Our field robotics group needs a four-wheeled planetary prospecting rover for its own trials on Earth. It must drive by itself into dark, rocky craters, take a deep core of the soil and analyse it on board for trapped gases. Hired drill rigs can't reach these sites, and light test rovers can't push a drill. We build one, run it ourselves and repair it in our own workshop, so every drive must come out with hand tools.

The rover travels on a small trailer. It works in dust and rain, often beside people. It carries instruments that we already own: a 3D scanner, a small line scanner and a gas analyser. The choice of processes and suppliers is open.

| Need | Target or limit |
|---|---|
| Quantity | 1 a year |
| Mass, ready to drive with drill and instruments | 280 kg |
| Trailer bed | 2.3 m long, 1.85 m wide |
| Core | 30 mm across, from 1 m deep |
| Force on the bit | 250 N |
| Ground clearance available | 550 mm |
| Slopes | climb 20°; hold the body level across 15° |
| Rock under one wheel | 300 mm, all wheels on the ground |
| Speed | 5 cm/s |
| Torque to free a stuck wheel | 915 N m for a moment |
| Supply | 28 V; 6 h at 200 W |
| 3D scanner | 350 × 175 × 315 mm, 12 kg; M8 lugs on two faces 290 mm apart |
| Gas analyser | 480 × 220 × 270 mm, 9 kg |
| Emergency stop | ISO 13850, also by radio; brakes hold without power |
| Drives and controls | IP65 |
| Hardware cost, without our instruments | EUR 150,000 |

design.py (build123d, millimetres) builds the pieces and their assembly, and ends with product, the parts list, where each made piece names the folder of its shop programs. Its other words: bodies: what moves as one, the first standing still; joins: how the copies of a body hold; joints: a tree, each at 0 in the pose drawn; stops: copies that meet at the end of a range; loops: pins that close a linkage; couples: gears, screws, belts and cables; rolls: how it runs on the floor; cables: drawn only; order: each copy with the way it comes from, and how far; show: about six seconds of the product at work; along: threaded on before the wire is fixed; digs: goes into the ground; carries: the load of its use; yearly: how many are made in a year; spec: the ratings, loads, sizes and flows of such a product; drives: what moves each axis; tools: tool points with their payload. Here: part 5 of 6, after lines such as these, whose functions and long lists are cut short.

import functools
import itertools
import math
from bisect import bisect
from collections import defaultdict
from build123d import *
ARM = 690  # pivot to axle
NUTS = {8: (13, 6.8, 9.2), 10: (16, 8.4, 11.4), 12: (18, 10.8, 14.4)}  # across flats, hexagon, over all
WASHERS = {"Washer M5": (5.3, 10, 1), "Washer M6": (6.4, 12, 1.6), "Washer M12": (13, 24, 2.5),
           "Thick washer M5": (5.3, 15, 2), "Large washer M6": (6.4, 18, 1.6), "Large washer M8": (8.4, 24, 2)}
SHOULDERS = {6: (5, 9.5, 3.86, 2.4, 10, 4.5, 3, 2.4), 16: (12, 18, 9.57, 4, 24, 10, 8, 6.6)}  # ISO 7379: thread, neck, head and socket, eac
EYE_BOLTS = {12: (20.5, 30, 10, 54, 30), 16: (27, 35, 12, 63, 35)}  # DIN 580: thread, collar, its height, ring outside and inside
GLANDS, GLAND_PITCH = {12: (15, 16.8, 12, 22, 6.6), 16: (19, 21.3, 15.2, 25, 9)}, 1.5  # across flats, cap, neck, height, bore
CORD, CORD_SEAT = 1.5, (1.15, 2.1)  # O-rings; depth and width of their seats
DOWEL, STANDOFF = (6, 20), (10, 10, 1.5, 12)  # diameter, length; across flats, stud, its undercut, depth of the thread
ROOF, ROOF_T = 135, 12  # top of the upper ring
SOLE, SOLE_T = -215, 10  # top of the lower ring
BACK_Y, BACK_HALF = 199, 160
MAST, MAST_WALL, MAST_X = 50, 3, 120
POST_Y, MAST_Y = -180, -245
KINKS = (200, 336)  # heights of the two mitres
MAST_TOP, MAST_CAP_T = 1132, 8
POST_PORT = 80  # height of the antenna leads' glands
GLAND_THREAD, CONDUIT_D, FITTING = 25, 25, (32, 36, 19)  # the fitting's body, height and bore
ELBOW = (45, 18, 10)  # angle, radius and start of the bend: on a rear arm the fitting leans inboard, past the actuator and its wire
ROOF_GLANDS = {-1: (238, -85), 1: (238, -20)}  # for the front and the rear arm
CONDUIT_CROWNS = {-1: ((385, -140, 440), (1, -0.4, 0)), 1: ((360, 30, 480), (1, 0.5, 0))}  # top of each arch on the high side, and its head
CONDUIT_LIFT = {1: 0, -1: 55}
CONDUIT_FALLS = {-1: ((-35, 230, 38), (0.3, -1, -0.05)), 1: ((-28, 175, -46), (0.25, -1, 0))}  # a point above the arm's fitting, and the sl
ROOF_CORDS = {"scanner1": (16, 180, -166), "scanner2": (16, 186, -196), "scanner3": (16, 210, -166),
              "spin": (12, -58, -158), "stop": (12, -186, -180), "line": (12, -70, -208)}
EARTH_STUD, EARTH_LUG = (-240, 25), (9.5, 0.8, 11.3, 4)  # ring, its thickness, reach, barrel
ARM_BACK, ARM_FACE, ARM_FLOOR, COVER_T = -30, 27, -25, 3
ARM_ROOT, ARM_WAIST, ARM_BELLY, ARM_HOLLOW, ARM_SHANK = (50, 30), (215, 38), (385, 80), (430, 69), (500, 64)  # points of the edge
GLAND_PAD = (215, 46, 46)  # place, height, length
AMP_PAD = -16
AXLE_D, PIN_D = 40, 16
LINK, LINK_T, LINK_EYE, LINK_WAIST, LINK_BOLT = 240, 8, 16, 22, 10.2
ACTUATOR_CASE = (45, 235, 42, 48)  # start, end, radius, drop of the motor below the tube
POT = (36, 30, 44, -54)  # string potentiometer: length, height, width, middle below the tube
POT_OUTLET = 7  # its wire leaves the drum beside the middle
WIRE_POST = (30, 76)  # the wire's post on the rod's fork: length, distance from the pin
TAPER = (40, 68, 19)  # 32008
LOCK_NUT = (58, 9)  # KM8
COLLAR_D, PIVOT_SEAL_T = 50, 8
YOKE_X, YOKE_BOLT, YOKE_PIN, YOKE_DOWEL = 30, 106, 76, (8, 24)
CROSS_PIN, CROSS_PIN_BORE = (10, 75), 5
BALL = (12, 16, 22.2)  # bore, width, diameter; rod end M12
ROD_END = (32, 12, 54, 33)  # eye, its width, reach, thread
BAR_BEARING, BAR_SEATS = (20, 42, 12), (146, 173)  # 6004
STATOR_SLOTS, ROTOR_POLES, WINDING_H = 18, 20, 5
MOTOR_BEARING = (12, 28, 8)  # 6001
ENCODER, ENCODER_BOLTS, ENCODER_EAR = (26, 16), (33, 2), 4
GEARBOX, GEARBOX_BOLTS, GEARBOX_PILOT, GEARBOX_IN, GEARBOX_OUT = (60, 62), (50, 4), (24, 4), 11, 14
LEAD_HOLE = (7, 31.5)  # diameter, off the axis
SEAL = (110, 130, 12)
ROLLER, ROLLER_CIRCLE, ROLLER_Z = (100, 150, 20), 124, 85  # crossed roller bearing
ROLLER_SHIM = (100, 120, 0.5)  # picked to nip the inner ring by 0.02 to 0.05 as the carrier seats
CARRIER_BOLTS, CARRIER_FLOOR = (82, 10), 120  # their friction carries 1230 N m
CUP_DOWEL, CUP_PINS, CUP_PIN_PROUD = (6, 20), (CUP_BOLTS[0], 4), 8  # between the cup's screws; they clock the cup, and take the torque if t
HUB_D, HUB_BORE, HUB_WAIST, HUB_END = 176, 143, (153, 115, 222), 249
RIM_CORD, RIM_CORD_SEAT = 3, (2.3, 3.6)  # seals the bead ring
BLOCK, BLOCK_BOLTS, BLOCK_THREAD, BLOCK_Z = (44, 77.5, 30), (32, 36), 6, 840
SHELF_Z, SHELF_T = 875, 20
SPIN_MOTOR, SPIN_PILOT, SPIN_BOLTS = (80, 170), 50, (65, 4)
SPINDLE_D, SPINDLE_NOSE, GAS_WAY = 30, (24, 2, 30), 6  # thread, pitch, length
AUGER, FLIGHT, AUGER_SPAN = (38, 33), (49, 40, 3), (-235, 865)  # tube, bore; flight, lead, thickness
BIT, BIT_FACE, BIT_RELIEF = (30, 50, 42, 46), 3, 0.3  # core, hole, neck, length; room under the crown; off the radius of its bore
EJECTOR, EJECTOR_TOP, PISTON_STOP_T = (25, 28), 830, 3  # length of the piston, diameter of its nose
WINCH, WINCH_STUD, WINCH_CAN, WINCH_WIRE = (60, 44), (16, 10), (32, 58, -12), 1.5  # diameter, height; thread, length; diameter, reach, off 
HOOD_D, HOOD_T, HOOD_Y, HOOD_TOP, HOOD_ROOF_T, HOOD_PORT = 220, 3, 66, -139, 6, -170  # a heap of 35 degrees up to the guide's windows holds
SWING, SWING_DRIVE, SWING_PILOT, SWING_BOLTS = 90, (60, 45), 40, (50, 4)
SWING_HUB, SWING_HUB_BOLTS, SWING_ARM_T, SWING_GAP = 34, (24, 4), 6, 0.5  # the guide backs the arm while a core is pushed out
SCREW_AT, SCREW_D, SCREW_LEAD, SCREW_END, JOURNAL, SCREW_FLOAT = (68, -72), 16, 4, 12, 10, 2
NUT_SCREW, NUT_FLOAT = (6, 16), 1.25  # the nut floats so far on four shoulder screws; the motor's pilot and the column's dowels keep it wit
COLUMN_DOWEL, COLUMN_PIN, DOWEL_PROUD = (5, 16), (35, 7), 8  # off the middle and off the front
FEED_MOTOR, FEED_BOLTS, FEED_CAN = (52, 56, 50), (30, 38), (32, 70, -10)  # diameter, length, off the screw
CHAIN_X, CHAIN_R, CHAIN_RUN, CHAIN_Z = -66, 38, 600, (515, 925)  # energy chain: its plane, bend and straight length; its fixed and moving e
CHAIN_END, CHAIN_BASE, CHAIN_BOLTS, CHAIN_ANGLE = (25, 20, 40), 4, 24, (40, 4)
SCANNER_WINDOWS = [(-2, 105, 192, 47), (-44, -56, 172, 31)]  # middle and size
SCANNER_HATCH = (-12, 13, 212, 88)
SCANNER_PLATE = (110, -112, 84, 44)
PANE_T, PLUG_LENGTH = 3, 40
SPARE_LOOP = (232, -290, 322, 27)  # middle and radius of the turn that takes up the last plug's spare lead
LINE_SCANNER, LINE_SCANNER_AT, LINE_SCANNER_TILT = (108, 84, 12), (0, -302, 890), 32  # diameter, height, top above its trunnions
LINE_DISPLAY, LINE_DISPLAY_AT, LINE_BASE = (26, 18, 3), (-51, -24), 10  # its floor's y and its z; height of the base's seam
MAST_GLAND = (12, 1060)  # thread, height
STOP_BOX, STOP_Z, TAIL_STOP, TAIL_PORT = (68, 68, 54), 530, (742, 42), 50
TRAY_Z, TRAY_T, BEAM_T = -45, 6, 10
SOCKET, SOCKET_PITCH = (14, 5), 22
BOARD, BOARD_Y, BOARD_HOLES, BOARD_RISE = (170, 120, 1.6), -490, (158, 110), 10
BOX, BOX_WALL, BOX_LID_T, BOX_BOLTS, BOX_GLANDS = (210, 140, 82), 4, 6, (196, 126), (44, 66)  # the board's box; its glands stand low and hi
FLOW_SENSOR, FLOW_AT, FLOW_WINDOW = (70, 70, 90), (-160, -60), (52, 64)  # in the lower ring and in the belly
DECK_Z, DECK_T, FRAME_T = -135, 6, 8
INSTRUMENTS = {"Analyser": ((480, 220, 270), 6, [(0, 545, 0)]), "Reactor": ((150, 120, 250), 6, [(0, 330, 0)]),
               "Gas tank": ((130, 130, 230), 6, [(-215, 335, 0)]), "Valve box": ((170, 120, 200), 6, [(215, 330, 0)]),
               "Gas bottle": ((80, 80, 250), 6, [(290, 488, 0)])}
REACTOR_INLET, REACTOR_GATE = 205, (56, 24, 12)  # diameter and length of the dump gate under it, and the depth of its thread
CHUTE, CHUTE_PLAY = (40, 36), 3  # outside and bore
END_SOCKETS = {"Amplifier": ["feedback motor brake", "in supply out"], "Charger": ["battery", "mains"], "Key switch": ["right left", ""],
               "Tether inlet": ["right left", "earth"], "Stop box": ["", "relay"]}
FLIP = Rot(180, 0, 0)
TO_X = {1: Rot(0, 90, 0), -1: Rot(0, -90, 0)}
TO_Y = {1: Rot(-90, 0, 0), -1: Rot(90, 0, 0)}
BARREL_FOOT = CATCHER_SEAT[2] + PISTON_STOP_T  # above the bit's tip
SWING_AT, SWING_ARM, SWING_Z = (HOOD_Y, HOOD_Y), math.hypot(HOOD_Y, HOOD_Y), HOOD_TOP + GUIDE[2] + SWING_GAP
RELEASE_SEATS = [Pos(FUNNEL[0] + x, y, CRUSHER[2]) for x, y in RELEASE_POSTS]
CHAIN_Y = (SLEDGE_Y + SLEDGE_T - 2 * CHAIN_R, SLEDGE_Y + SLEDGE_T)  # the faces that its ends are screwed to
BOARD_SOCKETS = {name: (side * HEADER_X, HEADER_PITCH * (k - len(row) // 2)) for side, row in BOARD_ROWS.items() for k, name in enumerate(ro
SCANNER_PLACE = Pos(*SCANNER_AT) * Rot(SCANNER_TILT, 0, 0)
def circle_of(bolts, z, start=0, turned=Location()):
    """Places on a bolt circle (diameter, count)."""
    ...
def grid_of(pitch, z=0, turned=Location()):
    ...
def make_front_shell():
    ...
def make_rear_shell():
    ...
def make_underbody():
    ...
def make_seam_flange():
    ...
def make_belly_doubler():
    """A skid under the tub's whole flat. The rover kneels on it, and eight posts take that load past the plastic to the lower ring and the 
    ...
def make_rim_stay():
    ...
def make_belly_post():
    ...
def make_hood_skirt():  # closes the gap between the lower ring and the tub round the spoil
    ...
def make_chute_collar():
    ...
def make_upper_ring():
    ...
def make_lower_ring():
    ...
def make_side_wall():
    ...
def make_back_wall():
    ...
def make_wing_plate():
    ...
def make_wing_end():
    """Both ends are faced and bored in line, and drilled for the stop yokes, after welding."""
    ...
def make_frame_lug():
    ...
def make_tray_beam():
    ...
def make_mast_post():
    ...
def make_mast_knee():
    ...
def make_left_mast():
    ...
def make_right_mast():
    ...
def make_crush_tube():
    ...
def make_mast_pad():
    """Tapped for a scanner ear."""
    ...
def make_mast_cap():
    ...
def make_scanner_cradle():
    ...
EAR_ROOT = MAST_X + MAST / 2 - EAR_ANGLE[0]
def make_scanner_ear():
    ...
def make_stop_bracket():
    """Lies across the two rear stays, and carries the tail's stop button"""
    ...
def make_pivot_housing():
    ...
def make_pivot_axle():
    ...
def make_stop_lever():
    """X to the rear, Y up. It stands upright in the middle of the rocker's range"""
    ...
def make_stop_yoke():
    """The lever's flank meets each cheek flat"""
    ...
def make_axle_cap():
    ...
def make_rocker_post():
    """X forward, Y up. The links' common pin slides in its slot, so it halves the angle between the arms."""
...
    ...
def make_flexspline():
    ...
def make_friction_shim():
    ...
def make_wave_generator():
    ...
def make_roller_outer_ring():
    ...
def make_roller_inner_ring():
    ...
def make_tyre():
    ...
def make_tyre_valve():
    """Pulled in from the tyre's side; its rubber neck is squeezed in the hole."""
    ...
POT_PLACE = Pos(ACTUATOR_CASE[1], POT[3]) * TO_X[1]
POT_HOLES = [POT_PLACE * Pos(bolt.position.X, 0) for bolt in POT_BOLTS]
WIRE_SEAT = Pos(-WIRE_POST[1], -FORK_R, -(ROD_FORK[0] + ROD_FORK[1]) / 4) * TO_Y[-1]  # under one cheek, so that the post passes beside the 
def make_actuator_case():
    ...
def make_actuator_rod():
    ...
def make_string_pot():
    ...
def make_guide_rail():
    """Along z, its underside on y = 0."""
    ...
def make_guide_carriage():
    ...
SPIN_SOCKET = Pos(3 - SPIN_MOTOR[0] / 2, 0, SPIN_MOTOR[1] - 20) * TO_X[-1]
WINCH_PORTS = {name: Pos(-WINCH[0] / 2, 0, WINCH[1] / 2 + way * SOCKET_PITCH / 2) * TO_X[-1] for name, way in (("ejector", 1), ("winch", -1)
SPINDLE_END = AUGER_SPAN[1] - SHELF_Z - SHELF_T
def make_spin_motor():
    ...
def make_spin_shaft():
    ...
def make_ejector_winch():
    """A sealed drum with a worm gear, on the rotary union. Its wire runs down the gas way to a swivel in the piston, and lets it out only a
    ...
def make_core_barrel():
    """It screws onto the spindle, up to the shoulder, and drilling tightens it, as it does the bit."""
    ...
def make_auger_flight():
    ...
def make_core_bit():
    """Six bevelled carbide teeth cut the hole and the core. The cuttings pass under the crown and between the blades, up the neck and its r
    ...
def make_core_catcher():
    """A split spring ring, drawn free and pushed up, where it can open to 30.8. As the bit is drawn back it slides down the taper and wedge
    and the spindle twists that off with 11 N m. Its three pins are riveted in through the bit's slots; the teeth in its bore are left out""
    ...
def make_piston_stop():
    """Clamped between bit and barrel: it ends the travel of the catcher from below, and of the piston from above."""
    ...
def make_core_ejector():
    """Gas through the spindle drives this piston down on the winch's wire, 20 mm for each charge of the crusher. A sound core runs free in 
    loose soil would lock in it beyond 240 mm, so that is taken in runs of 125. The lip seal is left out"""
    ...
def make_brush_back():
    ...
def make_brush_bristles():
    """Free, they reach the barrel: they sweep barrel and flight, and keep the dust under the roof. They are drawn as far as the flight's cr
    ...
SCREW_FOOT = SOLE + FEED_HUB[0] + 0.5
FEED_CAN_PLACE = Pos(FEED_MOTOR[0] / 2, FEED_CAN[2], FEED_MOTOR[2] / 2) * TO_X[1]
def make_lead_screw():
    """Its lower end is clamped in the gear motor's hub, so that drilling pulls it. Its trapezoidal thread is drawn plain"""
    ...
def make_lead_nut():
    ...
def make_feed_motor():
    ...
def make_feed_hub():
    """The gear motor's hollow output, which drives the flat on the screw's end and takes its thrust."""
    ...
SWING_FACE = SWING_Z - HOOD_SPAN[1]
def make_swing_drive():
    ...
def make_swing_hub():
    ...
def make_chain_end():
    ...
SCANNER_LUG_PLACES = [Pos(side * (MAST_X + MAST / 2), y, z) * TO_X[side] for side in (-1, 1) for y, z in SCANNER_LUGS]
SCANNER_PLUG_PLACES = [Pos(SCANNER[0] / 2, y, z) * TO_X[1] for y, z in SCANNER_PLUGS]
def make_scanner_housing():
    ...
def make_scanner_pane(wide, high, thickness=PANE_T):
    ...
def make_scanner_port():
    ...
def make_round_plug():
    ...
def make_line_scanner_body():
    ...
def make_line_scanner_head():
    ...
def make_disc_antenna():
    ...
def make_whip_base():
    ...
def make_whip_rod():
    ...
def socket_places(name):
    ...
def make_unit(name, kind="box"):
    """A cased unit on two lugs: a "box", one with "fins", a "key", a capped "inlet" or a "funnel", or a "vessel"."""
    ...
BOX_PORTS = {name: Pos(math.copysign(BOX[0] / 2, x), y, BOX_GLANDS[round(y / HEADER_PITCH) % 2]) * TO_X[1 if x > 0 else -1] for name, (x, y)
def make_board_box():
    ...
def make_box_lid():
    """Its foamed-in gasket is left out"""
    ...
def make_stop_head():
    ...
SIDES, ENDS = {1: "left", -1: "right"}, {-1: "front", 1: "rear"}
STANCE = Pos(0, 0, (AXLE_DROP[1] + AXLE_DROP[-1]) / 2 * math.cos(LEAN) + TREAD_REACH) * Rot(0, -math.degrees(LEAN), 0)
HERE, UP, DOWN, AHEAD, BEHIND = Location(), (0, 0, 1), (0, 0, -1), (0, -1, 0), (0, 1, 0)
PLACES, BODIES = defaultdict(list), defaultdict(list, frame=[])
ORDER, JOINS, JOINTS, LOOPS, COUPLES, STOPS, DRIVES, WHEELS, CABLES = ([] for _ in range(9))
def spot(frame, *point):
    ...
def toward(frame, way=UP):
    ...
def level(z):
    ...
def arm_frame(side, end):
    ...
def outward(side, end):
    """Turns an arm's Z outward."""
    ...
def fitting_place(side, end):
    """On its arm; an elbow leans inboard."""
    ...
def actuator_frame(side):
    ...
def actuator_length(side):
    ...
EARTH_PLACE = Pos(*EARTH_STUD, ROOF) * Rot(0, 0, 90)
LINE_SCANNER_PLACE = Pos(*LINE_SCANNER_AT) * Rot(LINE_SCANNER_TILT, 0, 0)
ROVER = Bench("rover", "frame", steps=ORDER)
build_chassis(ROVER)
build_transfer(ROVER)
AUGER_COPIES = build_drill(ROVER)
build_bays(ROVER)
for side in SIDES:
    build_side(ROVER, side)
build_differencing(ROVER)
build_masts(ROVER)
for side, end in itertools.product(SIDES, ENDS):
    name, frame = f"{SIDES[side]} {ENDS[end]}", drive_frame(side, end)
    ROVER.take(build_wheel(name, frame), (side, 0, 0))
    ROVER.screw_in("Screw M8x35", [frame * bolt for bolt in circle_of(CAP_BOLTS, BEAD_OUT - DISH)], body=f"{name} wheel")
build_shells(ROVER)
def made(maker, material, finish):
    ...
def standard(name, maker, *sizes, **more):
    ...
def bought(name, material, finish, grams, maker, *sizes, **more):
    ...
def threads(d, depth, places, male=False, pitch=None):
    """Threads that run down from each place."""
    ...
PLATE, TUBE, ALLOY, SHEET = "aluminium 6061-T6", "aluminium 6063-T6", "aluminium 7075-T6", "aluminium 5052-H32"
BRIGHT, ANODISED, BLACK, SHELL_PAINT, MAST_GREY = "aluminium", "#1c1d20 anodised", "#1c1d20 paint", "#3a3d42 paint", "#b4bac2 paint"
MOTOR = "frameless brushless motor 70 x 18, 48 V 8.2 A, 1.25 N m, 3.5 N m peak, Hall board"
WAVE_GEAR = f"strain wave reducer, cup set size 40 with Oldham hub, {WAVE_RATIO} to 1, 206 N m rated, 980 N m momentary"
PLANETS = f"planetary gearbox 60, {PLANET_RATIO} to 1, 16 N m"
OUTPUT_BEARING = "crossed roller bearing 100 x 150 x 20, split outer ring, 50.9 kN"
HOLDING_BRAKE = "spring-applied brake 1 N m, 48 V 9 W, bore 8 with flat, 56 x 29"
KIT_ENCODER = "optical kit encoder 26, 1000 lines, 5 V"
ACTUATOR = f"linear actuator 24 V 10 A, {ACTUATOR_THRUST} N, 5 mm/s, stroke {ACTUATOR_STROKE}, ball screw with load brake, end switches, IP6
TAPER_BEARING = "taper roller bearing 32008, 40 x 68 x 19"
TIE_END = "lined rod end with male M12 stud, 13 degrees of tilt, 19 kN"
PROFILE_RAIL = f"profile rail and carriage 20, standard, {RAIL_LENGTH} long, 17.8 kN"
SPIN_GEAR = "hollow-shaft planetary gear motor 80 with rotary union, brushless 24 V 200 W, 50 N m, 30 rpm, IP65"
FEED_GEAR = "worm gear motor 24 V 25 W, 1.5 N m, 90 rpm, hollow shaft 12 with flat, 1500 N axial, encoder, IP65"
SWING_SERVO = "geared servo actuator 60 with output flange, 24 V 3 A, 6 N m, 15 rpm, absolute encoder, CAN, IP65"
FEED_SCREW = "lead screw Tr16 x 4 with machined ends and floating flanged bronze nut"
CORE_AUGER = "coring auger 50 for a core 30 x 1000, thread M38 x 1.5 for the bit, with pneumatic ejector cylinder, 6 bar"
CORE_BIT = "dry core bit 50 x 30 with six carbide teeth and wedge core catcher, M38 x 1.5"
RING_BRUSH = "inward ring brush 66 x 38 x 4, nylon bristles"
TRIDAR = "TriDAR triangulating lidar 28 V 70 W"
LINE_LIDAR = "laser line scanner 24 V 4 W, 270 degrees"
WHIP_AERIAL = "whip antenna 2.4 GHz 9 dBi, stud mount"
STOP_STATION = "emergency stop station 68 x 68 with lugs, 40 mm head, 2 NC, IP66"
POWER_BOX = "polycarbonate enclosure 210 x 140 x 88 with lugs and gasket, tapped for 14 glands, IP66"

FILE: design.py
BUSH = ("mild steel strip with sintered bronze and PTFE lining", "tin-plated steel")
UNITS = {"Battery": ("lithium-ion battery 28 V 26 Ah, 40 A, with fuse, protection, balancing, thermistor and remote on/off, IP65", "black plastic", 6000, "box"),
         "Battery diode": ("Schottky diode module 60 V 80 A, insulated base, potted", "black plastic", 90, "box"),
         "Contactor": ("sealed DC contactor 100 A, makes 600 A, coil 12 to 36 V, mirror contact, IP67", "black plastic", 200, "box"),
         "Safety relay": ("safety relay, two channels, contactor monitoring and reset, four outlets for safe torque off and 48 V brakes, 28 V 3 W, IP65", "yellow plastic", 350, "box"),
         "Radio stop": ("receiver of a wireless emergency stop, two channels, trips when the link is lost, 28 V 2 W, IP65", BLACK, 250, "box"),
         "Computer": ("PC/104 computer in its sealed case, 28 V 25 W, with DC/DC modules and radio, IP65", BLACK, 1200, "fins"),
         "Motion controller": ("motion controller, Ethernet to three CAN buses, 28 V 5 W, IP65", BRIGHT, 400, "box"),
         "Inertial unit": ("inertial measurement unit 28 V 8 W, IP65", BRIGHT, 750, "box"),
         "Boost converter": ("boost converter 28 V to 48 V 10 A, five fused outlets, soft start, 100 W braking shunt, IP65", BLACK, 700, "fins"),
         "Charger": ("lithium-ion charger 230 V to 29.4 V 4 A, IP67", BLACK, 700, "fins"),
         "Key switch": ("key switch, 2 NO, in its box, IP65", BLACK, 110, "key"),
         "Tether inlet": ("mains inlet 230 V 6 A with fuse and cap, in its box, IP65", BLACK, 130, "inlet"),
         "Amplifier": ("servo amplifier 20 to 80 V, 12 A, 25 A peak, CAN, two-channel safe torque off, brake output with its own supply, IP65", BLACK, 260, "fins"),
         "Ground-speed sensor": ("optical-flow ground-speed sensor with its own light, 28 V 10 W, IP65", BLACK, 600, "box"),
         "Crusher": ("sample crusher 28 V 60 W, to 1 mm, with funnel, shutter and blow-through outlet", "stainless steel", 1600, "funnel"),
         "Analyser": ("gas chromatograph with absorption beds and vent, 28 V 60 W, IP54", BRIGHT, 9000, "box"),
         "Reactor": ("regolith reactor with inlet cyclone, valve and motorised dump gate, insulated, 28 V 150 W with thermostat and thermal fuse", "stainless steel", 4400, "vessel"),
         "Gas tank": ("surge tank 2 l, 10 bar, with relief valve", "stainless steel", 1200, "vessel"),
         "Gas bottle": ("argon bottle 0.8 l, 200 bar, with 6 bar regulator and burst disc", BRIGHT, 1100, "vessel"),
         "Valve box": ("valve manifold with payload controller and five fused outlets, 28 V 20 W, IP65", BRIGHT, 2500, "box")}
UNIT_THREADS = {"Crusher": threads(6, STANDOFF[3], RELEASE_SEATS), "Reactor": threads(CHUTE[0], REACTOR_GATE[2], [level(-REACTOR_GATE[1]) * FLIP])}
PIECES = {
    "Front shell": made(make_front_shell, "ABS", SHELL_PAINT),
    "Rear shell": made(make_rear_shell, "ABS", SHELL_PAINT),
    "Underbody": made(make_underbody, "PC", SHELL_PAINT),
    "Seam flange": made(make_seam_flange, "ABS", SHELL_PAINT),
    "Belly doubler": made(make_belly_doubler, ALLOY, ANODISED),
    "Belly post": made(make_belly_post, PLATE, BRIGHT),
    "Upper ring": made(make_upper_ring, PLATE, BRIGHT),
    "Lower ring": made(make_lower_ring, PLATE, BRIGHT),
    "Side wall": made(make_side_wall, PLATE, BRIGHT),
    "Back wall": made(make_back_wall, PLATE, BRIGHT),
    "Wing plate": made(make_wing_plate, PLATE, BRIGHT),
    "Wing end": made(make_wing_end, PLATE, BRIGHT),
    "Frame lug": made(make_frame_lug, PLATE, BRIGHT),
    "Tray beam": made(make_tray_beam, PLATE, BRIGHT),
    "Mast post": made(make_mast_post, TUBE, BRIGHT),
    "Mast knee": made(make_mast_knee, TUBE, BRIGHT),
    "Left mast": made(make_left_mast, TUBE, BRIGHT),
    "Right mast": made(make_right_mast, TUBE, BRIGHT),
    "Mast cap": made(make_mast_cap, PLATE, BRIGHT),
    "Mast pad": made(make_mast_pad, PLATE, BRIGHT),
    "Crush tube": made(make_crush_tube, TUBE, BRIGHT),
    "Scanner cradle": made(make_scanner_cradle, PLATE, BRIGHT),
    "Scanner ear": made(make_scanner_ear, PLATE, BRIGHT),
    "Pivot housing": made(make_pivot_housing, ALLOY, BRIGHT),
    "Pivot axle": made(make_pivot_axle, "alloy steel 42CrMo4", "steel"),
    "Axle cap": made(make_axle_cap, ALLOY, BRIGHT),
    "Rocker post": made(make_rocker_post, ALLOY, ANODISED),
    "Slider": made(make_slider, "phosphor bronze", "bronze"),
    "Spread link": made(make_spread_link, ALLOY, ANODISED),
    "Link sleeve": made(make_link_sleeve, "alloy steel 42CrMo4", "steel"),
    "Left front arm": made(make_left_front_arm, ALLOY, ANODISED),
    "Right front arm": made(make_right_front_arm, ALLOY, ANODISED),
    "Left rear arm": made(make_left_rear_arm, ALLOY, ANODISED),
    "Right rear arm": made(make_right_rear_arm, ALLOY, ANODISED),
    "Arm cover": made(make_arm_cover, SHEET, ANODISED),
    "Arm gasket": made(make_arm_gasket, "rubber EPDM", "black rubber"),
    "Motor housing": made(make_motor_housing, ALLOY, ANODISED),
    "End bell": made(make_end_bell, "steel C45", "steel"),
    "Rotor shaft": made(make_rotor_shaft, "stainless steel 303", "stainless steel"),
    "Gear carrier": made(make_gear_carrier, ALLOY, BRIGHT),
    "Seal ring": made(make_seal_ring, PLATE, BRIGHT),
    "Wheel hub": made(make_wheel_hub, ALLOY, BRIGHT),
    "Hub cap": made(make_hub_cap, ALLOY, BRIGHT),
    "Clamp ring": made(make_clamp_ring, "steel C45", "steel"),
    "Inner disc": made(make_inner_disc, PLATE, BRIGHT),
    "Outer disc": made(make_outer_disc, PLATE, BRIGHT),
    "Rim barrel": made(make_rim_barrel, SHEET, BRIGHT),
    "Bead ring": made(make_bead_ring, PLATE, BRIGHT),
    "Differencing bar": made(make_differencing_bar, TUBE, ANODISED),
    "Bar core": made(make_bar_core, PLATE, BRIGHT),
    "Bar end": made(make_bar_end, ALLOY, ANODISED),
    "Bar post": made(make_bar_post, PLATE, BRIGHT),
    "Bar stub": made(make_bar_stub, "steel C45", "steel"),
    "Tie rod": made(make_tie_rod, ALLOY, ANODISED),
    "Ball spacer": made(make_ball_spacer, "stainless steel 303", "stainless steel"),
    "Drill column": made(make_drill_column, TUBE, BRIGHT),
    "Rail stop": made(make_rail_stop, PLATE, BRIGHT),
    "Column brace": made(make_column_brace, PLATE, BRIGHT),
    "Feed bracket": made(make_feed_bracket, PLATE, BRIGHT),
    "Sledge plate": made(make_sledge_plate, PLATE, BRIGHT),
    "Sledge shelf": made(make_sledge_shelf, PLATE, BRIGHT),
    "Auger guide": made(make_auger_guide, "phosphor bronze", "bronze"),
    "Avionics tray": made(make_avionics_tray, PLATE, BRIGHT),
    "Power board": made(make_power_board, "FR4", "green"),
    "Instrument deck": made(make_instrument_deck, PLATE, BRIGHT),
    "Instrument frame": made(make_instrument_frame, PLATE, BRIGHT),
    "Spoil hood": made(make_spoil_hood, SHEET, BRIGHT),
    "Hood roof": made(make_hood_roof, PLATE, BRIGHT),
    "Transfer arm": made(make_transfer_arm, PLATE, BRIGHT),
    "Chain bracket": made(make_chain_bracket, PLATE, BRIGHT),
    "Stop lever": made(make_stop_lever, ALLOY, ANODISED),
    "Stop yoke": made(make_stop_yoke, ALLOY, ANODISED),
    "Stop bracket": made(make_stop_bracket, PLATE, BRIGHT),
    "Release fork": made(make_release_fork, "stainless steel 304", "stainless steel"),
    "Deck keel": made(make_deck_keel, PLATE, BRIGHT),
    "Sample chute": made(make_sample_chute, "stainless steel 304", "stainless steel"),
    "Hood skirt": made(make_hood_skirt, "foam", "black rubber"),
    "Chute collar": made(make_chute_collar, "foam", "black rubber"),
    "Rim stay": made(make_rim_stay, PLATE, BRIGHT),

    "Tyre": bought("skid-loader tyre 25 x 8.5-14, tubeless, 6 ply", "rubber", "#37393c rubber", 12500, make_tyre),
    "Tyre valve": bought("snap-in tyre valve TR412 with cap, for an 11.5 hole", "rubber EPDM", "black rubber", 7, make_tyre_valve),
    "Motor stack": bought(MOTOR, "laminated silicon steel", "steel", 161, make_motor_stack),
    "Motor winding": bought(MOTOR, "copper, potted", "copper", 55, make_motor_winding),
    "Motor Hall board": bought(MOTOR, "glass-epoxy board", "green", 3, make_hall_board),
    "Motor rotor": bought(MOTOR, "steel ring with neodymium magnets", "nickel", 112, make_motor_rotor),
    "Motor bearing inner ring": standard("BEARING 6001", make_ring, MOTOR_BEARING[0], 17.1, MOTOR_BEARING[2]),
    "Motor bearing outer ring": standard("BEARING 6001", make_ring, 17.7, *MOTOR_BEARING[1:]),
    "Wave washer": bought("wave spring washer for bearing 6001, 27.6 x 23 x 0.3, 40 N", "spring steel", "bright steel", 0.4, make_wave_washer, flexible=True),
    "Brake body": bought(HOLDING_BRAKE, "mild steel S235", "zinc steel", 305, make_brake_body, threads=threads(3, 8, circle_of(ENCODER_BOLTS, BRAKE_BACK, 90, FLIP))),
    "Brake rotor": bought(HOLDING_BRAKE, "steel hub, aluminium disc with linings", "black", 25, make_brake_rotor),
    "Encoder housing": bought(KIT_ENCODER, "PC", "black plastic", 10, make_encoder_housing),
    "Encoder disc": bought(KIT_ENCODER, "aluminium", BRIGHT, 3, make_encoder_disc),
    "Gearbox housing": bought(PLANETS, "steel", "blackened steel", 620, make_gearbox_housing, threads=threads(5, 12, circle_of(GEARBOX_BOLTS, CARRIER_FLOOR, 45, FLIP))),
    "Gearbox input": bought(PLANETS, "steel", "steel", 80, make_gearbox_input),
    "Gearbox output": bought(PLANETS, "steel", "steel", 200, make_gearbox_output, threads=threads(6, 17, [level(SPLINE_END - 0.5)])),
    "Circular spline": bought(WAVE_GEAR, "cast iron", "grey steel", 850, make_circular_spline),
    "Flexspline": bought(WAVE_GEAR, "alloy steel", "bright steel", 340, make_flexspline),
    "Friction shim": bought("diamond-coated friction shim 64 x 32 x 0.2, twelve holes", "spring steel", "nickel", 3, make_friction_shim),
    "Wave generator": bought(WAVE_GEAR, "bearing steel", "bright steel", 510, make_wave_generator),
    "Output bearing outer ring": bought(OUTPUT_BEARING, "bearing steel", "ground steel", 832, make_roller_outer_ring),
    "Output bearing inner ring": bought(OUTPUT_BEARING, "bearing steel", "ground steel", 618, make_roller_inner_ring),
    "Bearing shim": bought("shim ring DIN988 100 x 120 x 0.5", "spring steel", "bright steel", 14, make_ring, ROLLER_SHIM[0] + 0.2, *ROLLER_SHIM[1:]),
    "Hub seal": bought("rotary shaft seal 110 x 130 x 12, type A, nbr", "rubber NBR", "black rubber", 70, make_shaft_seal, *SEAL),
    "Pivot seal": bought("rotary shaft seal 50 x 68 x 8, type A, nbr", "rubber NBR", "black rubber", 22, make_shaft_seal, COLLAR_D, TAPER[1], PIVOT_SEAL_T),
    "Pivot end cover": bought("bore end cover 68 x 8, nbr", "rubber NBR", "black rubber", 30, make_end_cover),
    "Pivot bearing cup": bought(TAPER_BEARING, "bearing steel 100Cr6", "ground steel", 89, make_taper_cup),
    "Pivot bearing cone": bought(TAPER_BEARING, "bearing steel 100Cr6", "ground steel", 181, make_taper_cone),
    "Pivot locknut": bought("self-locking bearing nut KM8, M40 x 1.5", "steel", "steel", 85, make_slotted_nut, threads=threads(AXLE_D, LOCK_NUT[1], [level(LOCK_NUT[1])])),
    "Bar bearing inner ring": standard("BEARING 6004", make_ring, BAR_BEARING[0], 27, BAR_BEARING[2]),
    "Bar bearing outer ring": standard("BEARING 6004", make_ring, 27.6, *BAR_BEARING[1:]),
    "Bush 40 x 16": bought("flanged composite bush 40 x 44 x 16, flange 53", *BUSH, 42, make_flanged_bush, AXLE_D, 2, 16, 53),
    "Bush 16 x 12": bought("flanged composite bush 16 x 18 x 12, flange 24", *BUSH, 6, make_flanged_bush, PIN_D, 1, 12, 24),
    "Bush 16 x 9": bought("flanged composite bush 16 x 18, flange 24, shortened from 12 to 9", *BUSH, 5, make_flanged_bush, PIN_D, 1, LINK_T + 1, 24),
    "Bush 10 x 7": bought("flanged composite bush 10 x 12 x 7, flange 18", *BUSH, 3, make_flanged_bush, JOURNAL, 1, 7, 18),
    "Actuator case": bought(ACTUATOR, "aluminium", BLACK, 5500, make_actuator_case, threads=threads(4, 12, POT_HOLES)),
    "Actuator rod": bought(ACTUATOR, "stainless steel", "#2b2c30 paint", 1500, make_actuator_rod, threads=threads(6, STANDOFF[3], [WIRE_SEAT])),
    "String potentiometer": bought("string potentiometer 500 mm, 10 kilohm", "PC", "black plastic", 90, make_string_pot),
    "Rod end": bought(TIE_END, "zinc steel", "zinc steel", 59, make_rod_end, threads=threads(BALL[0], ROD_END[3], [level(ROD_END[3] - ROD_END[2])], True)),
    "Rod end ball": bought(TIE_END, "bearing steel", "chrome", 26, make_rod_end_ball),
    "Guide rail": bought(PROFILE_RAIL, "bearing steel", "ground steel", 2780, make_guide_rail),
    "Guide carriage": bought(PROFILE_RAIL, "bearing steel", "ground steel", 300, make_guide_carriage, threads=threads(5, BLOCK_THREAD, [Pos(0, BLOCK[2]) * TO_Y[1] * bolt for bolt in grid_of(BLOCK_BOLTS)])),
    "Spin motor": bought(SPIN_GEAR, "aluminium", BRIGHT, 3500, make_spin_motor,
                         threads=threads(6, 14, circle_of(SPIN_BOLTS, 0, 0, FLIP)) + threads(WINCH_STUD[0], WINCH_STUD[1] + 2, [level(SPIN_MOTOR[1])], False, GLAND_PITCH)),
    "Spin shaft": bought(SPIN_GEAR, "steel", "steel", 450, make_spin_shaft, threads=threads(SPINDLE_NOSE[0], SPINDLE_NOSE[2], [level(SPINDLE_END)], True, SPINDLE_NOSE[1])),
    "Ejector winch": bought("sealed wire winch with worm gear and encoder, 24 V 15 W, 600 N, 20 mm/s, 1.1 m, case for 6 bar, stud M16 x 1.5", "aluminium", BRIGHT, 600, make_ejector_winch,
                            threads=threads(*WINCH_STUD, [HERE], True, GLAND_PITCH)),
    "Core barrel": bought(CORE_AUGER, "stainless steel", "stainless steel", 2460, make_core_barrel,
                          threads=threads(SPINDLE_NOSE[0], AUGER_SPAN[1] - EJECTOR_TOP, [level(AUGER_SPAN[1])], False, SPINDLE_NOSE[1]) +
                          threads(AUGER[0], BIT[3] - BARREL_FOOT, [level(AUGER_SPAN[0] + BIT[3])], True)),
    "Piston stop": bought(CORE_AUGER, "stainless steel", "stainless steel", 9, make_piston_stop),
    "Core ejector": bought(CORE_AUGER, "aluminium", BRIGHT, 112, make_core_ejector),
    "Auger flight": bought(CORE_AUGER, "stainless steel", "stainless steel", 463, make_auger_flight),
    "Core bit": bought(CORE_BIT, "hardened alloy steel with carbide teeth", "blackened steel", 165, make_core_bit, threads=threads(AUGER[0], BIT[3] - BARREL_FOOT, [level(BIT[3])])),
    "Core catcher": bought(CORE_BIT, "spring steel", "bright steel", 26, make_core_catcher),
    "Brush back": bought(RING_BRUSH, "stainless steel", "stainless steel", 18, make_brush_back),
    "Brush bristles": bought(RING_BRUSH, "PA6", "black plastic", 1.5, make_brush_bristles),
    "Lead screw": bought(FEED_SCREW, "steel C45", "steel", 1600, make_lead_screw, threads=threads(6, 17, [level(SCREW_FOOT) * FLIP])),
    "Lead nut": bought(FEED_SCREW, "bronze", "bronze", 230, make_lead_nut),
    "Feed motor": bought(FEED_GEAR, "aluminium", BRIGHT, 650, make_feed_motor, threads=threads(5, 12, grid_of(FEED_BOLTS, 0, FLIP))),
    "Feed motor hub": bought(FEED_GEAR, "steel", "steel", 75, make_feed_hub),
    "Swing drive": bought(SWING_SERVO, "aluminium", BLACK, 380, make_swing_drive, threads=threads(4, 8, circle_of(SWING_BOLTS, 0))),
    "Swing drive hub": bought(SWING_SERVO, "aluminium", BRIGHT, 80, make_swing_hub, threads=threads(4, 8, circle_of(SWING_HUB_BOLTS, SWING_FACE))),
    "Chain end": bought("end bracket with strain relief for a closed energy chain 25 x 20, R38", "PA6", "black plastic", 9, make_chain_end),
    "Scanner housing": bought(TRIDAR, "aluminium", MAST_GREY, 12000, make_scanner_housing, threads=threads(8, 20, SCANNER_LUG_PLACES)),
    "Scanner window": bought(TRIDAR, "glass", "#15171a plastic", 65, make_scanner_pane, *SCANNER_WINDOWS[0][2:]),
    "Scanner camera window": bought(TRIDAR, "glass", "#15171a plastic", 40, make_scanner_pane, *SCANNER_WINDOWS[1][2:]),
    "Scanner hatch": bought(TRIDAR, "aluminium", "#d0d6e0 paint", 350, make_scanner_pane, *SCANNER_HATCH[2:], PANE_T + 4),
    "Scanner service plate": bought(TRIDAR, "aluminium", BLACK, 50, make_scanner_pane, *SCANNER_PLATE[2:], PANE_T + 2),
    "Scanner port": bought(TRIDAR, "aluminium", BLACK, 4, make_scanner_port),
    "Scanner plug": bought(TRIDAR, "aluminium", BLACK, 45, make_round_plug),
    "Line scanner body": bought(LINE_LIDAR, "aluminium", "#e6c414 paint", 1000, make_line_scanner_body, threads=threads(6, 15, [TO_X[side] * level(EAR_ROOT) for side in SIDES])),
    "Line scanner head": bought(LINE_LIDAR, "PC", "black plastic", 200, make_line_scanner_head),
    "Line scanner display": bought(LINE_LIDAR, "PC", "#9a9ca0 plastic", 2, make_scanner_pane, *LINE_DISPLAY),
    "Disc antenna": bought("GPS antenna, dual band, stud mount", "ASA", "#c9cac2 plastic", 500, make_disc_antenna, threads=threads(16, MAST_CAP_T + 4, [HERE], True)),
    "Whip antenna base": bought(WHIP_AERIAL, "aluminium", "#c8ccd2 paint", 160, make_whip_base, threads=threads(16, MAST_CAP_T + 4, [HERE], True)),
    "Whip antenna rod": bought(WHIP_AERIAL, "glass fibre", "#26282e plastic", 90, make_whip_rod),
    "Stop box": bought(STOP_STATION, "ABS", "yellow plastic", 125, make_unit, "Stop box"),
    "Stop button": bought(STOP_STATION, "PA6", "red plastic", 28, make_stop_head),
    "Board box": bought(POWER_BOX, "PC", "#9a9ca0 plastic", 400, make_board_box,
                        threads=threads(3, 8, grid_of(BOARD_HOLES, BOARD_RISE)) + threads(4, 12, grid_of(BOX_BOLTS, BOX[2])) + threads(16, BOX_WALL, BOX_PORTS.values(), False, GLAND_PITCH)),
    "Board box lid": bought(POWER_BOX, "PC", "#9a9ca0 plastic", 200, make_box_lid),
    **{name: bought(title, "aluminium", finish, grams, make_unit, name, kind, threads=UNIT_THREADS.get(name, [])) for name, (title, finish, grams, kind) in UNITS.items()},
    "Conduit fitting": bought("conduit fitting M25 x 1.5 for 25 mm conduit, IP66", "PA6", "#9a9ca0 plastic", 18, make_conduit_fitting, threads=threads(GLAND_THREAD, 10, [HERE], True)),
    "Conduit elbow": bought(f"swivel conduit fitting, {ELBOW[0]} degrees, M25 x 1.5 for 25 mm conduit, IP66", "PA6", "#9a9ca0 plastic", 26, make_conduit_fitting, True,
                            threads=threads(GLAND_THREAD, 10, [HERE], True)),
    **{f"Cable gland M{d}": standard(f"GLAND M{d}", make_cable_gland, d, finish="black plastic") for d in GLANDS},
    "Bearing O-ring": standard(f"ORING {ROLLER[1]}x{CORD}", make_o_ring, ROLLER[1]),
    "Cap O-ring": standard(f"ORING {HUB_BORE}x{CORD}", make_o_ring, HUB_BORE),
    "Rim O-ring": standard(f"ORING {RIM_CORD_BORE}x{RIM_CORD}", make_o_ring, RIM_CORD_BORE, RIM_CORD),
    "Earth lug": bought("crimp ring terminal M5, bare, 1.5-2.5 mm2", "copper, tinned", "tin", 0.8, make_earth_lug),
    **{name: standard(f"ISO7089 {name.split()[1]}", make_ring, *sizes) for name, sizes in WASHERS.items() if name.startswith("Washer")},
    **{f"Eye bolt M{d}": bought(f"eye bolt DIN580 M{d}, steel C15E, zinc-plated", "forged steel C15E", "zinc steel", grams, make_eye_bolt, d, threads=threads(d, EYE_BOLTS[d][0], [HERE], True))
       for d, grams in ((12, 163), (16, 273))},
    **{f"Shoulder screw {d}x{length}": bought(f"shoulder screw {d} x {length}, M{SHOULDERS[d][0]}, ISO 7379, 12.9", "alloy steel", "blackened steel", grams, make_shoulder_screw, d, length,
                                              threads=threads(SHOULDERS[d][0], SHOULDERS[d][1] - SHOULDERS[d][3], [level(-SHOULDERS[d][3])], True))
       for d, length, grams in ((*NUT_SCREW, 7.3), (PIN_D, 50, 125), (PIN_D, 80, 173))},
    "Slot nut M8": bought("T-slot nut for profile, slot 8, M8, steel", "mild steel", "zinc steel", 13, make_slot_nut, threads=threads(8, 7.6, [level(1.2)])),
    **{f"Standoff M6x{length}": bought(f"male-female hexagon standoff M6 x {length} + 10, 10 across flats, brass", "brass", "brass", grams, make_standoff, length,
                                      threads=threads(6, STANDOFF[1] - STANDOFF[2], [level(-STANDOFF[2])], True) + threads(6, STANDOFF[3], [level(length)]))
       for length, grams in ((30, 22), (60, 44))},
    **{f"Dowel {d}x{length}": standard(f"ISO2338 {d}x{length}", make_dowel, d, length) for d, length in (COLUMN_DOWEL, DOWEL, YOKE_DOWEL)},
    "Cup dowel": bought(f"hardened dowel pin {CUP_DOWEL[0]} m6 x {CUP_DOWEL[1]}, steel, ISO 8734", "hardened steel, 60 HRC", "ground steel", 4.4, make_hardened_dowel, *CUP_DOWEL),
    "Cross pin": bought(f"coiled spring pin ISO 8748 {CROSS_PIN[0]} x {CROSS_PIN[1]}, heavy duty, 84 kN in double shear", "spring steel", "blackened steel", 35, make_cross_pin),
    "Thick washer M5": bought("thick washer DIN7349 M5, 15 x 2", "steel", "zinc steel", 2.4, make_ring, *WASHERS["Thick washer M5"]),
    "Large washer M6": bought("large washer ISO7093 M6, 18 x 1.6", "steel", "zinc steel", 3, make_ring, *WASHERS["Large washer M6"]),
    "Large washer M8": bought("large washer ISO7093 M8, 24 x 2", "steel", "zinc steel", 6, make_ring, *WASHERS["Large washer M8"]),
    "Magnet": standard("MAGNET 15x5", make_magnet),
    "Jam nut M12": standard("ISO4035 M12", make_jam_nut),
    **{f"Lock nut M{d}": standard(f"ISO7040 M{d}", make_lock_nut, d) for d in NUTS},
    **{name: standard(f"{norm} {name.split()[-1]}", maker, *map(int, name.split(" M")[1].split("x")))
       for word, norm, maker in (("Screw", "ISO4762", make_cap_screw), ("Button screw", "ISO7380", make_button_screw), ("Countersunk screw", "ISO10642", make_sunk_screw))
       for name in PLACES if name.startswith(word)},
}


# ==== Cables ====

def via(body, frame, point, way):
    return [body, spot(frame, *point), toward(frame, Vector(way).normalized())]


def run(d, *line, body="frame", frame=HERE):
    """Points and directions along straight runs whose corners are bent over three diameters."""
    line = [Vector(p) for p in line]
    ways = [(b - a).normalized() for a, b in zip(line, line[1:])]
    points = [(line[0], ways[0])]
    for corner, before, after in zip(line[1:], ways, ways[1:]):
        cut = 3.3 * d * math.tan(math.radians(before.get_angle(after)) / 2)
        points += [(corner - before * cut, before), (corner + after * cut, after)]
    return [via(body, frame, point, way) for point, way in (*points, (line[-1], ways[-1]))]


def cable(d, through, finish="black rubber"):
    CABLES.append({"d": d, "finish": finish, "through": through})


def lead(d, start, end, lane, *corners, finish="black rubber", before=()):
    """From one list of points up or down to the height lane, round the corners (x, y), and on to the other."""
    line = [*start, (*tuple(start[-1])[:2], lane), *((x, y, lane) for x, y in corners), (*tuple(end[-1])[:2], lane), *end[::-1]]
    cable(d, [*before, *run(d, *line)], finish)


def outlet(place, *reaches):
    return [(place * level(reach)).position for reach in reaches]


def socket(name, label, index=0, out=28):
    """The mouth of a unit's socket, and a corner in front of it if it doesn't look up."""
    place = STANCE.inverse() * PLACES[name][index] * socket_places(name)[label]
    return outlet(place, SOCKET[1], *[SOCKET[1] + out] * (name in END_SOCKETS))

def header(name):
    """From the power board out through its own gland."""
    (x, y), port = BOARD_SOCKETS[name], BOX_PLACE * BOX_PORTS[name]
    return [(x, BOARD_Y + y, TRAY_Z + BOARD_RISE + BOARD[2]), (x, BOARD_Y + y, port.position.Z), *outlet(port, 55)]


def over_roof(name, height):
    return (*ROOF_CORDS[name][1:], height)


RED, GAS_HOSE, GAS_TUBE = "#b3231c plastic", "#3f7fbf plastic", "stainless steel"
AISLE_X, AISLE_Y = 190, (-250, 236)  # leads between the bays run here, under the upper ring
CROSSING_Y = -425  # and the safety relay's cross the front bay here
HOSE_BOW = ((10, 100, 60), (-0.4, 1, 1))  # a point of the sample hose's loop, and its heading: it keeps 35 of slack at the end of the swing


def wire_supply():
    studs = socket("Contactor", "in")
    for index, (side, word) in enumerate(sorted(SIDES.items())):
        lead(6, socket("Battery", "plus", index), socket("Battery diode", "in", index), 156, finish=RED)
        lead(6, socket("Battery", "minus", index), header(f"{word} minus"), 156)
        lead(6, socket("Battery diode", "out", index), studs, 76 + 14 * index, *[(-200, -565), (200, -565)] * (side < 0), finish=RED)
        key = socket("Key switch", word, out=92)
        lead(3, key, [*socket("Battery", "key", index), (*tuple(socket("Battery", "key", index)[0])[:2], 150), (key[-1].X, -560, 150)], 108)
        lead(7, socket("Tether inlet", word, out=92), socket("Charger", "mains", index), -130)
        charger = socket("Charger", "battery", index, 20 + 8 * index)
        lead(4, [*charger, charger[-1] + Vector(-352 - charger[-1].X, 0)], socket("Battery", "charge", index), 148, (-300, -600))
        lead(6, header(f"{word} spread"), socket("Amplifier", "supply", index), 62)
        lead(6, header(("spin", "feed")[index]), socket("Amplifier", "supply", index + 2), 70)
        lead(4, socket("Safety relay", ("first", "second")[index]), socket("Contactor", "coil", index), 98 + 6 * index)
    lead(8, socket("Contactor", "out"), socket("Contactor", "in", 1), 56, finish=RED)
    lead(8, socket("Contactor", "out", 1), header("drive"), 84, finish=RED)
    lead(6, studs, header("logic"), 110, finish=RED)
    for name, unit, d, lane in (("boost", "Boost converter", 7, 94), ("computer", "Computer", 5, 82), ("controller", "Motion controller", 5, 88), ("safety", "Safety relay", 5, 58)):
        lead(d, header(name), socket(unit, "supply"), lane)
    lead(4, socket("Safety relay", "radio"), socket("Radio stop", "relay"), 30)
    lead(4, socket("Safety relay", "brakes"), socket("Boost converter", "brakes"), 74, (-70, CROSSING_Y), (-70, -290))
    lead(5, [*socket("Stop box", "relay", 1, 91), (-262, 680, TAIL_STOP[1])], socket("Safety relay", "tail"), 108, (-262, 420), *((-AISLE_X - 15, y) for y in AISLE_Y[::-1]))
    lead(4, socket("Safety relay", "status"), socket("Motion controller", "safety"), 76)
    lug = [(EARTH_PLACE * Pos(EARTH_LUG[2] + reach, 0, EARTH_LUG[3] / 2)).position for reach in (0, 16)]
    cable(2.4, run(2.4, *lug, *socket("Tether inlet", "earth", out=19)[::-1]), "#7fae2c plastic")


def wire_bay():
    lead(4, socket("Computer", "controller"), socket("Motion controller", "computer"), 100)
    for index, (side, word) in enumerate(sorted(SIDES.items())):
        inner, outer = ("out", "in")[::side]
        lead(3, socket("Motion controller", word), socket("Amplifier", inner, index + 2, 40), 72)
        cable(3, run(3, *socket("Amplifier", outer, index + 2, 20), *socket("Amplifier", inner, index, 20)[::-1]))
    lead(5, socket("Motion controller", "wheels"), socket("Boost converter", "bus"), 50)
    lead(3, socket("Computer", "inertial"), socket("Inertial unit", "computer"), 72)
    lead(4, socket("Computer", "flow"), socket("Ground-speed sensor", "computer"), 76, (FLOW_AT[0], AISLE_Y[0]))


def wire_payload():
    front, rear = AISLE_Y
    lead(6, header("payload"), socket("Valve box", "supply"), 104, (AISLE_X, front), (AISLE_X, rear))
    lead(4, socket("Computer", "payload"), socket("Valve box", "computer"), 112, (AISLE_X - 12, front), (AISLE_X - 12, rear))
    lead(5, header("analyser"), [*socket("Analyser", "supply"), (0, INSTRUMENTS["Analyser"][2][0][1], 170), (-AISLE_X, 415, 170)], 114, (-AISLE_X, front), (-AISLE_X, rear))
    for d, (unit, label), port, lane, finish in ((4, ("Analyser", "link"), "link", 160, "black rubber"), (5, ("Reactor", "heater"), "heater", 144, "black rubber"),
                                                 (4, ("Reactor", "gate"), "gate", 136, "black rubber"),
                                                 (6, ("Reactor", "gas"), "reactor", 152, GAS_TUBE), (6, ("Gas tank", "in"), "tank", 162, GAS_TUBE), (6, ("Gas bottle", "out"), "bottle", 148, GAS_TUBE)):
        lead(d, socket("Valve box", port), socket(unit, label), lane, finish=finish)
    lead(6, socket("Gas tank", "out"), socket("Analyser", "gas"), 168, finish=GAS_TUBE)
    lead(4, [(SWING_AT[0] + SWING_DRIVE[0] / 2, HOOD_Y, HOOD_PORT), (AISLE_X + 12, HOOD_Y, HOOD_PORT)], socket("Valve box", "swing"), 92, (AISLE_X + 12, rear))
    # The crusher's lead and hoses rise in slack loops, which take up its swing, and leave through the back wall's upper window
    inlet = outlet(unit_places("Reactor", DECK_Z)[0] * socket_places("Reactor")["sample"], SOCKET[1], 70)
    for d, label, x, finish, onward in ((12, "sample", 0, "#d9d9d2 plastic", inlet[::-1]), (4, "lead", 40, "black rubber", "crusher"), (6, "gas", 20, GAS_HOSE, "blow")):
        if label != "sample":
            port = socket("Valve box", onward)[0]
            onward = [(x, BACK_Y, 96), (x, rear + x / 2, 96), (port.X, rear + x / 2, 96), (port.X, port.Y, 96), port]
        mouth, bow = socket("Crusher", label)[0], [via("frame", HERE, *HOSE_BOW)] * (label == "sample")
        cable(d, [*run(d, mouth, mouth + Vector(0, 0, 20), body="transfer arm"), *bow, *run(d, *onward)], finish)


def wire_drill():
    """The leads of spin motor and winch and the ejector's hose run in an energy chain, which hangs in a U beside the column; its links are drawn as one strand"""
    (fixed, moving), half = (y + CHAIN_END[1] / 2 for y in CHAIN_Y), CHAIN_END[2] / 2
    low = (sum(CHAIN_Z) - 2 * half - CHAIN_RUN) / 2
    chain = [via(body, HERE, (CHAIN_X, y, z), way) for body, y, z, way in (("sledge", moving, CHAIN_Z[1] - half, DOWN), ("sledge", moving, low, DOWN),
                                                                           ("frame", fixed, low, UP), ("frame", fixed, CHAIN_Z[0] - half, UP))]
    cable(CHAIN_END[1], chain, "black plastic")
    deck, over, motor = SHELF_Z + SHELF_T, CHAIN_Z[0] + half + 25, socket("Amplifier", "motor", 2)
    mouths = {"spin": level(deck) * SPIN_SOCKET, **{name: level(deck + SPIN_MOTOR[1]) * place for name, place in WINCH_PORTS.items()}}
    ends = {"spin": [over_roof("spin", over), over_roof("spin", 100), (-58, AISLE_Y[0] + 10, 100), (motor[1].X, motor[1].Y, 100), *motor[::-1]]}
    for name, drop, inset, lane in (("ejector", -114, 12, 104), ("winch", -104, 20, 112)):
        port, x, y = socket("Valve box", name)[0], inset - AISLE_X, AISLE_Y[1] - inset
        ends[name] = [(drop, fixed, over), (drop, fixed, lane), (x, fixed, lane), (x, y, lane), (port.X, y, lane), (port.X, port.Y, lane), port]
    for name, d, x, finish in (("winch", 4, CHAIN_X + 6, "black rubber"), ("spin", 6, CHAIN_X, "black rubber"), ("ejector", 6, CHAIN_X - 6, GAS_HOSE)):
        mouth, y = outlet(mouths[name], SOCKET[1])[0], CHAIN_BASE
        cable(d, [*run(d, mouth, (x, 0, mouth.Z), (x, moving + y, mouth.Z - 60), (x, moving + y, CHAIN_Z[1]), body="sledge"), *chain[1:3],
                  *run(d, (x, fixed + y, CHAIN_Z[0]), (x, fixed + y, over), *ends[name])], finish)
    cable(WINCH_WIRE, [via("sledge", HERE, (0, 0, deck + SPIN_MOTOR[1] + WINCH[1] / 2), DOWN), via("core ejector", HERE, (0, 0, EJECTOR_TOP), DOWN)], "steel")
    can = outlet(Pos(*SCREW_AT, SOLE) * FEED_CAN_PLACE, FEED_CAN[1], FEED_CAN[1] + 40)
    lead(4, can, socket("Amplifier", "motor", 3), 56)


def spare_turn():
    """One turn of lead, which steps aside by its own thickness."""
    x, y, z, radius = SPARE_LOOP
    frame = Pos(x, y, z) * Rot(0, 0, 50)
    return [via("frame", frame * Rot(0, 90 * k, 0), (0, 2.5 * (k - 2), radius), (1, 0.06, 0)) for k in range(5)]


def wire_masts():
    top = MAST_TOP - 4
    for k, plug in enumerate(SCANNER_PLUG_PLACES):
        name, (x, y, z) = f"scanner{k + 1}", (SCANNER_PLACE * plug * level(PLUG_LENGTH)).position
        start = [(x, y, z), (x + 50 - 8 * k, y, z), (x + 45 - 8 * k, -270, z - 50), over_roof(name, 290)]
        before = []
        if plug is SCANNER_PLUG_PLACES[-1]:
            before, start = [*run(8, *start[:2], (x + 10, -340, z - 35)), *spare_turn()], [(x + 20, -225, z - 65), start[-1]]
        lead(8, start, socket("Computer", name), 86 + 6 * k, (start[-1][0], -262 - 9 * k), (-60, -262 - 9 * k), before=before)
    under = [(LINE_SCANNER_PLACE * Pos(-20, 0, LINE_SCANNER[2] - LINE_SCANNER[1] - reach)).position for reach in (0, 30)]
    lead(5, [*under, *((MAST / 2 - MAST_X + 4, MAST_Y + 17, z) for z in (750, 400)), over_roof("line", 330)], socket("Computer", "line"), 82)
    for side, word in SIDES.items():
        x, y = side * MAST_X, MAST_Y + 14
        start = [(x, MAST_Y, top), (x, MAST_Y, top - 30), (x, y, top - 70)] if side > 0 else [(x, MAST_Y - 20, top + 18), (x, MAST_Y - 64, top + 18), (x, MAST_Y - 64, MAST_GLAND[1]), (x, y, MAST_GLAND[1])]
        lead(4, [*start, (x, y, KINKS[1] + 3), (x, POST_Y + 14, KINKS[0] + 3)], socket("Computer", word), POST_PORT, (x, AISLE_Y[0]))
    lead(5, [*socket("Stop box", "relay", out=70), over_roof("stop", 340)], socket("Safety relay", "button"), 102, (ROOF_CORDS["stop"][1], AISLE_Y[0]))


def wire_leg(side, end):
    name, arm, (x, y) = f"{SIDES[side]} {ENDS[end]} arm", arm_frame(side, end), ROOF_GLANDS[end]
    out, hand = arm * outward(side, end), side * end
    (crown, heading), (fall, slope) = CONDUIT_CROWNS[end], CONDUIT_FALLS[end]
    mouth = arm * fitting_place(side, end) * (ELBOW_TURN if end > 0 else HERE)
    arch = [via("frame", HERE, (side * x, y, ROOF + FITTING[1]), UP), via("frame", HERE, (side * crown[0], crown[1], crown[2] + CONDUIT_LIFT[side]), (side * heading[0], *heading[1:])),
            via(name, arm, (GLAND_PAD[0] + fall[0], GLAND_PAD[1] + fall[1], hand * fall[2]), (*slope[:2], hand * slope[2])), via(name, mouth, (0, 0, FITTING[1]), DOWN)]
    cable(CONDUIT_D, arch, "#a9abb0 plastic")
    amplifier = Pos(ARM_BELLY[0], 0, AMP_PAD) * Rot(0, 0, 90)
    plugs = {label: (amplifier * place * level(SOCKET[1])).position for label, place in socket_places("Amplifier").items()}
    for d, label, unit, z, corners in ((8, "supply", "Boost converter", 42 - 4 * end, []), (5, "in", "Safety relay", 65 - 3 * end, [(side * (x - 20), CROSSING_Y)])):
        source, plug = socket(unit, f"{SIDES[side]}_{ENDS[end]}")[0], (arm.inverse() * out * Pos(plugs[label])).position
        route = [(source.X, source.Y), *corners, (side * (x - 20), AISLE_Y[0] - 4 + 4 * end), (side * x, y)]
        cable(d, [*run(d, source, *((*point, z) for point in route), (side * x, y, ROOF)), *arch,
                  *run(d, (*GLAND_PAD[:2], 0), (GLAND_PAD[0], 0, 0), (275, plug.Y, 0), plug - Vector(16, 0), plug, body=name, frame=arm)])
    for d, label, lane, way in ((6, "motor", 0, [(ARM - LEAD_HOLE[1], 0, -8), (ARM - LEAD_HOLE[1], 0, ARM_FACE + STACK_Z - WINDING_H - 1.2)]),
                                (3, "brake", 6, [(ARM - 36, 6, -8), (ARM - 20, 34, -8), (ARM - 20, 34, ARM_FACE + 5), (ARM - 16, 23, ARM_FACE + 22)]),
                                (3, "feedback", -6, [(ARM - 24, -6, -8), (ARM - 24, -6, ARM_FACE), (ARM - 12, -5, ARM_FACE)])):
        cable(d, run(d, plugs[label], plugs[label] + Vector(30, 0), (560, lane, -8), *way, body=name, frame=out))
    if end > 0:
        case, actuator = f"{SIDES[side]} actuator", actuator_frame(side)
        gland, motor = (ACTUATOR_CASE[1], -28, side * 31), socket("Amplifier", "motor", int(side > 0))
        cable(6, [*run(6, *motor, (motor[1].X, motor[1].Y, 70), (side * x, -150, 70), (side * x, y, 70), (side * x, y, ROOF)), *arch[:3], via(case, actuator, gland, (-1, 0, 0))])
        cable(3, run(3, (ACTUATOR_CASE[1] + 22, POT[3], POT[2] / 2), (ACTUATOR_CASE[1] + 22, POT[3], POT[2] / 2 + 11), (ACTUATOR_CASE[1], POT[3], POT[2] / 2 + 11), body=case, frame=actuator))
        start, eye = (POT_PLACE * Pos(POT_OUTLET, 0, POT[0] + 6)).position, (Pos(actuator_length(side) - STANDOFF[0] / 2, 0) * WIRE_SEAT * level(WIRE_POST[0])).position
        cable(1, [via(case, actuator, start, eye - start), via(f"{case} rod", actuator, eye, eye - start)], "steel")


wire_supply()
wire_bay()
wire_payload()
wire_drill()
wire_masts()
for side, end in itertools.product(SIDES, ENDS):
    wire_leg(side, end)


if __name__ == "__main__":
    part = {name: maker() for name, (maker, _) in PIECES.items()}
    assembly = Compound(children=[
        *[place * part["Front shell"] for place in PLACES["Front shell"]],  # Front shell
        *[place * part["Rear shell"] for place in PLACES["Rear shell"]],  # Rear shell
        *[place * part["Underbody"] for place in PLACES["Underbody"]],  # Underbody
        *[place * part["Seam flange"] for place in PLACES["Seam flange"]],  # Seam flange
        *[place * part["Belly doubler"] for place in PLACES["Belly doubler"]],  # Belly doubler
        *[place * part["Belly post"] for place in PLACES["Belly post"]],  # Belly post
        *[place * part["Upper ring"] for place in PLACES["Upper ring"]],  # Upper ring
        *[place * part["Lower ring"] for place in PLACES["Lower ring"]],  # Lower ring
        *[place * part["Side wall"] for place in PLACES["Side wall"]],  # Side wall
        *[place * part["Back wall"] for place in PLACES["Back wall"]],  # Back wall
        *[place * part["Wing plate"] for place in PLACES["Wing plate"]],  # Wing plate
        *[place * part["Wing end"] for place in PLACES["Wing end"]],  # Wing end
        *[place * part["Frame lug"] for place in PLACES["Frame lug"]],  # Frame lug
        *[place * part["Tray beam"] for place in PLACES["Tray beam"]],  # Tray beam
        *[place * part["Mast post"] for place in PLACES["Mast post"]],  # Mast post
        *[place * part["Mast knee"] for place in PLACES["Mast knee"]],  # Mast knee
        *[place * part["Left mast"] for place in PLACES["Left mast"]],  # Left mast
        *[place * part["Right mast"] for place in PLACES["Right mast"]],  # Right mast
        *[place * part["Mast cap"] for place in PLACES["Mast cap"]],  # Mast cap
        *[place * part["Mast pad"] for place in PLACES["Mast pad"]],  # Mast pad
        *[place * part["Crush tube"] for place in PLACES["Crush tube"]],  # Crush tube
        *[place * part["Scanner cradle"] for place in PLACES["Scanner cradle"]],  # Scanner cradle
        *[place * part["Scanner ear"] for place in PLACES["Scanner ear"]],  # Scanner ear
        *[place * part["Pivot housing"] for place in PLACES["Pivot housing"]],  # Pivot housing
        *[place * part["Pivot axle"] for place in PLACES["Pivot axle"]],  # Pivot axle
        *[place * part["Axle cap"] for place in PLACES["Axle cap"]],  # Axle cap
        *[place * part["Rocker post"] for place in PLACES["Rocker post"]],  # Rocker post
        *[place * part["Slider"] for place in PLACES["Slider"]],  # Slider
        *[place * part["Spread link"] for place in PLACES["Spread link"]],  # Spread link
        *[place * part["Link sleeve"] for place in PLACES["Link sleeve"]],  # Link sleeve
        *[place * part["Left front arm"] for place in PLACES["Left front arm"]],  # Left front arm
        *[place * part["Right front arm"] for place in PLACES["Right front arm"]],  # Right front arm
        *[place * part["Left rear arm"] for place in PLACES["Left rear arm"]],  # Left rear arm
        *[place * part["Right rear arm"] for place in PLACES["Right rear arm"]],  # Right rear arm
        *[place * part["Arm cover"] for place in PLACES["Arm cover"]],  # Arm cover
        *[place * part["Arm gasket"] for place in PLACES["Arm gasket"]],  # Arm gasket
        *[place * part["Motor housing"] for place in PLACES["Motor housing"]],  # Motor housing
        *[place * part["End bell"] for place in PLACES["End bell"]],  # End bell
        *[place * part["Rotor shaft"] for place in PLACES["Rotor shaft"]],  # Rotor shaft
        *[place * part["Gear carrier"] for place in PLACES["Gear carrier"]],  # Gear carrier
        *[place * part["Seal ring"] for place in PLACES["Seal ring"]],  # Seal ring
        *[place * part["Wheel hub"] for place in PLACES["Wheel hub"]],  # Wheel hub
        *[place * part["Hub cap"] for place in PLACES["Hub cap"]],  # Hub cap
        *[place * part["Clamp ring"] for place in PLACES["Clamp ring"]],  # Clamp ring
        *[place * part["Inner disc"] for place in PLACES["Inner disc"]],  # Inner disc
        *[place * part["Outer disc"] for place in PLACES["Outer disc"]],  # Outer disc
        *[place * part["Rim barrel"] for place in PLACES["Rim barrel"]],  # Rim barrel
        *[place * part["Bead ring"] for place in PLACES["Bead ring"]],  # Bead ring
        *[place * part["Differencing bar"] for place in PLACES["Differencing bar"]],  # Differencing bar
        *[place * part["Bar core"] for place in PLACES["Bar core"]],  # Bar core
        *[place * part["Bar end"] for place in PLACES["Bar end"]],  # Bar end
        *[place * part["Bar post"] for place in PLACES["Bar post"]],  # Bar post
        *[place * part["Bar stub"] for place in PLACES["Bar stub"]],  # Bar stub
        *[place * part["Tie rod"] for place in PLACES["Tie rod"]],  # Tie rod
        *[place * part["Ball spacer"] for place in PLACES["Ball spacer"]],  # Ball spacer
        *[place * part["Drill column"] for place in PLACES["Drill column"]],  # Drill column
        *[place * part["Rail stop"] for place in PLACES["Rail stop"]],  # Rail stop
        *[place * part["Column brace"] for place in PLACES["Column brace"]],  # Column brace
        *[place * part["Feed bracket"] for place in PLACES["Feed bracket"]],  # Feed bracket
        *[place * part["Sledge plate"] for place in PLACES["Sledge plate"]],  # Sledge plate
        *[place * part["Sledge shelf"] for place in PLACES["Sledge shelf"]],  # Sledge shelf
        *[place * part["Auger guide"] for place in PLACES["Auger guide"]],  # Auger guide
        *[place * part["Avionics tray"] for place in PLACES["Avionics tray"]],  # Avionics tray
        *[place * part["Power board"] for place in PLACES["Power board"]],  # Power board
        *[place * part["Instrument deck"] for place in PLACES["Instrument deck"]],  # Instrument deck
        *[place * part["Instrument frame"] for place in PLACES["Instrument frame"]],  # Instrument frame
        *[place * part["Spoil hood"] for place in PLACES["Spoil hood"]],  # Spoil hood
        *[place * part["Hood roof"] for place in PLACES["Hood roof"]],  # Hood roof
        *[place * part["Transfer arm"] for place in PLACES["Transfer arm"]],  # Transfer arm
        *[place * part["Chain bracket"] for place in PLACES["Chain bracket"]],  # Chain bracket
        *[place * part["Stop lever"] for place in PLACES["Stop lever"]],  # Stop lever
        *[place * part["Stop yoke"] for place in PLACES["Stop yoke"]],  # Stop yoke
        *[place * part["Stop bracket"] for place in PLACES["Stop bracket"]],  # Stop bracket
        *[place * part["Release fork"] for place in PLACES["Release fork"]],  # Release fork
        *[place * part["Deck keel"] for place in PLACES["Deck keel"]],  # Deck keel
        *[place * part["Sample chute"] for place in PLACES["Sample chute"]],  # Sample chute
        *[place * part["Hood skirt"] for place in PLACES["Hood skirt"]],  # Hood skirt
        *[place * part["Chute collar"] for place in PLACES["Chute collar"]],  # Chute collar
        *[place * part["Rim stay"] for place in PLACES["Rim stay"]],  # Rim stay
        *[place * part["Tyre"] for place in PLACES["Tyre"]],  # Tyre
        *[place * part["Tyre valve"] for place in PLACES["Tyre valve"]],  # Tyre valve
        *[place * part["Motor stack"] for place in PLACES["Motor stack"]],  # Motor stack
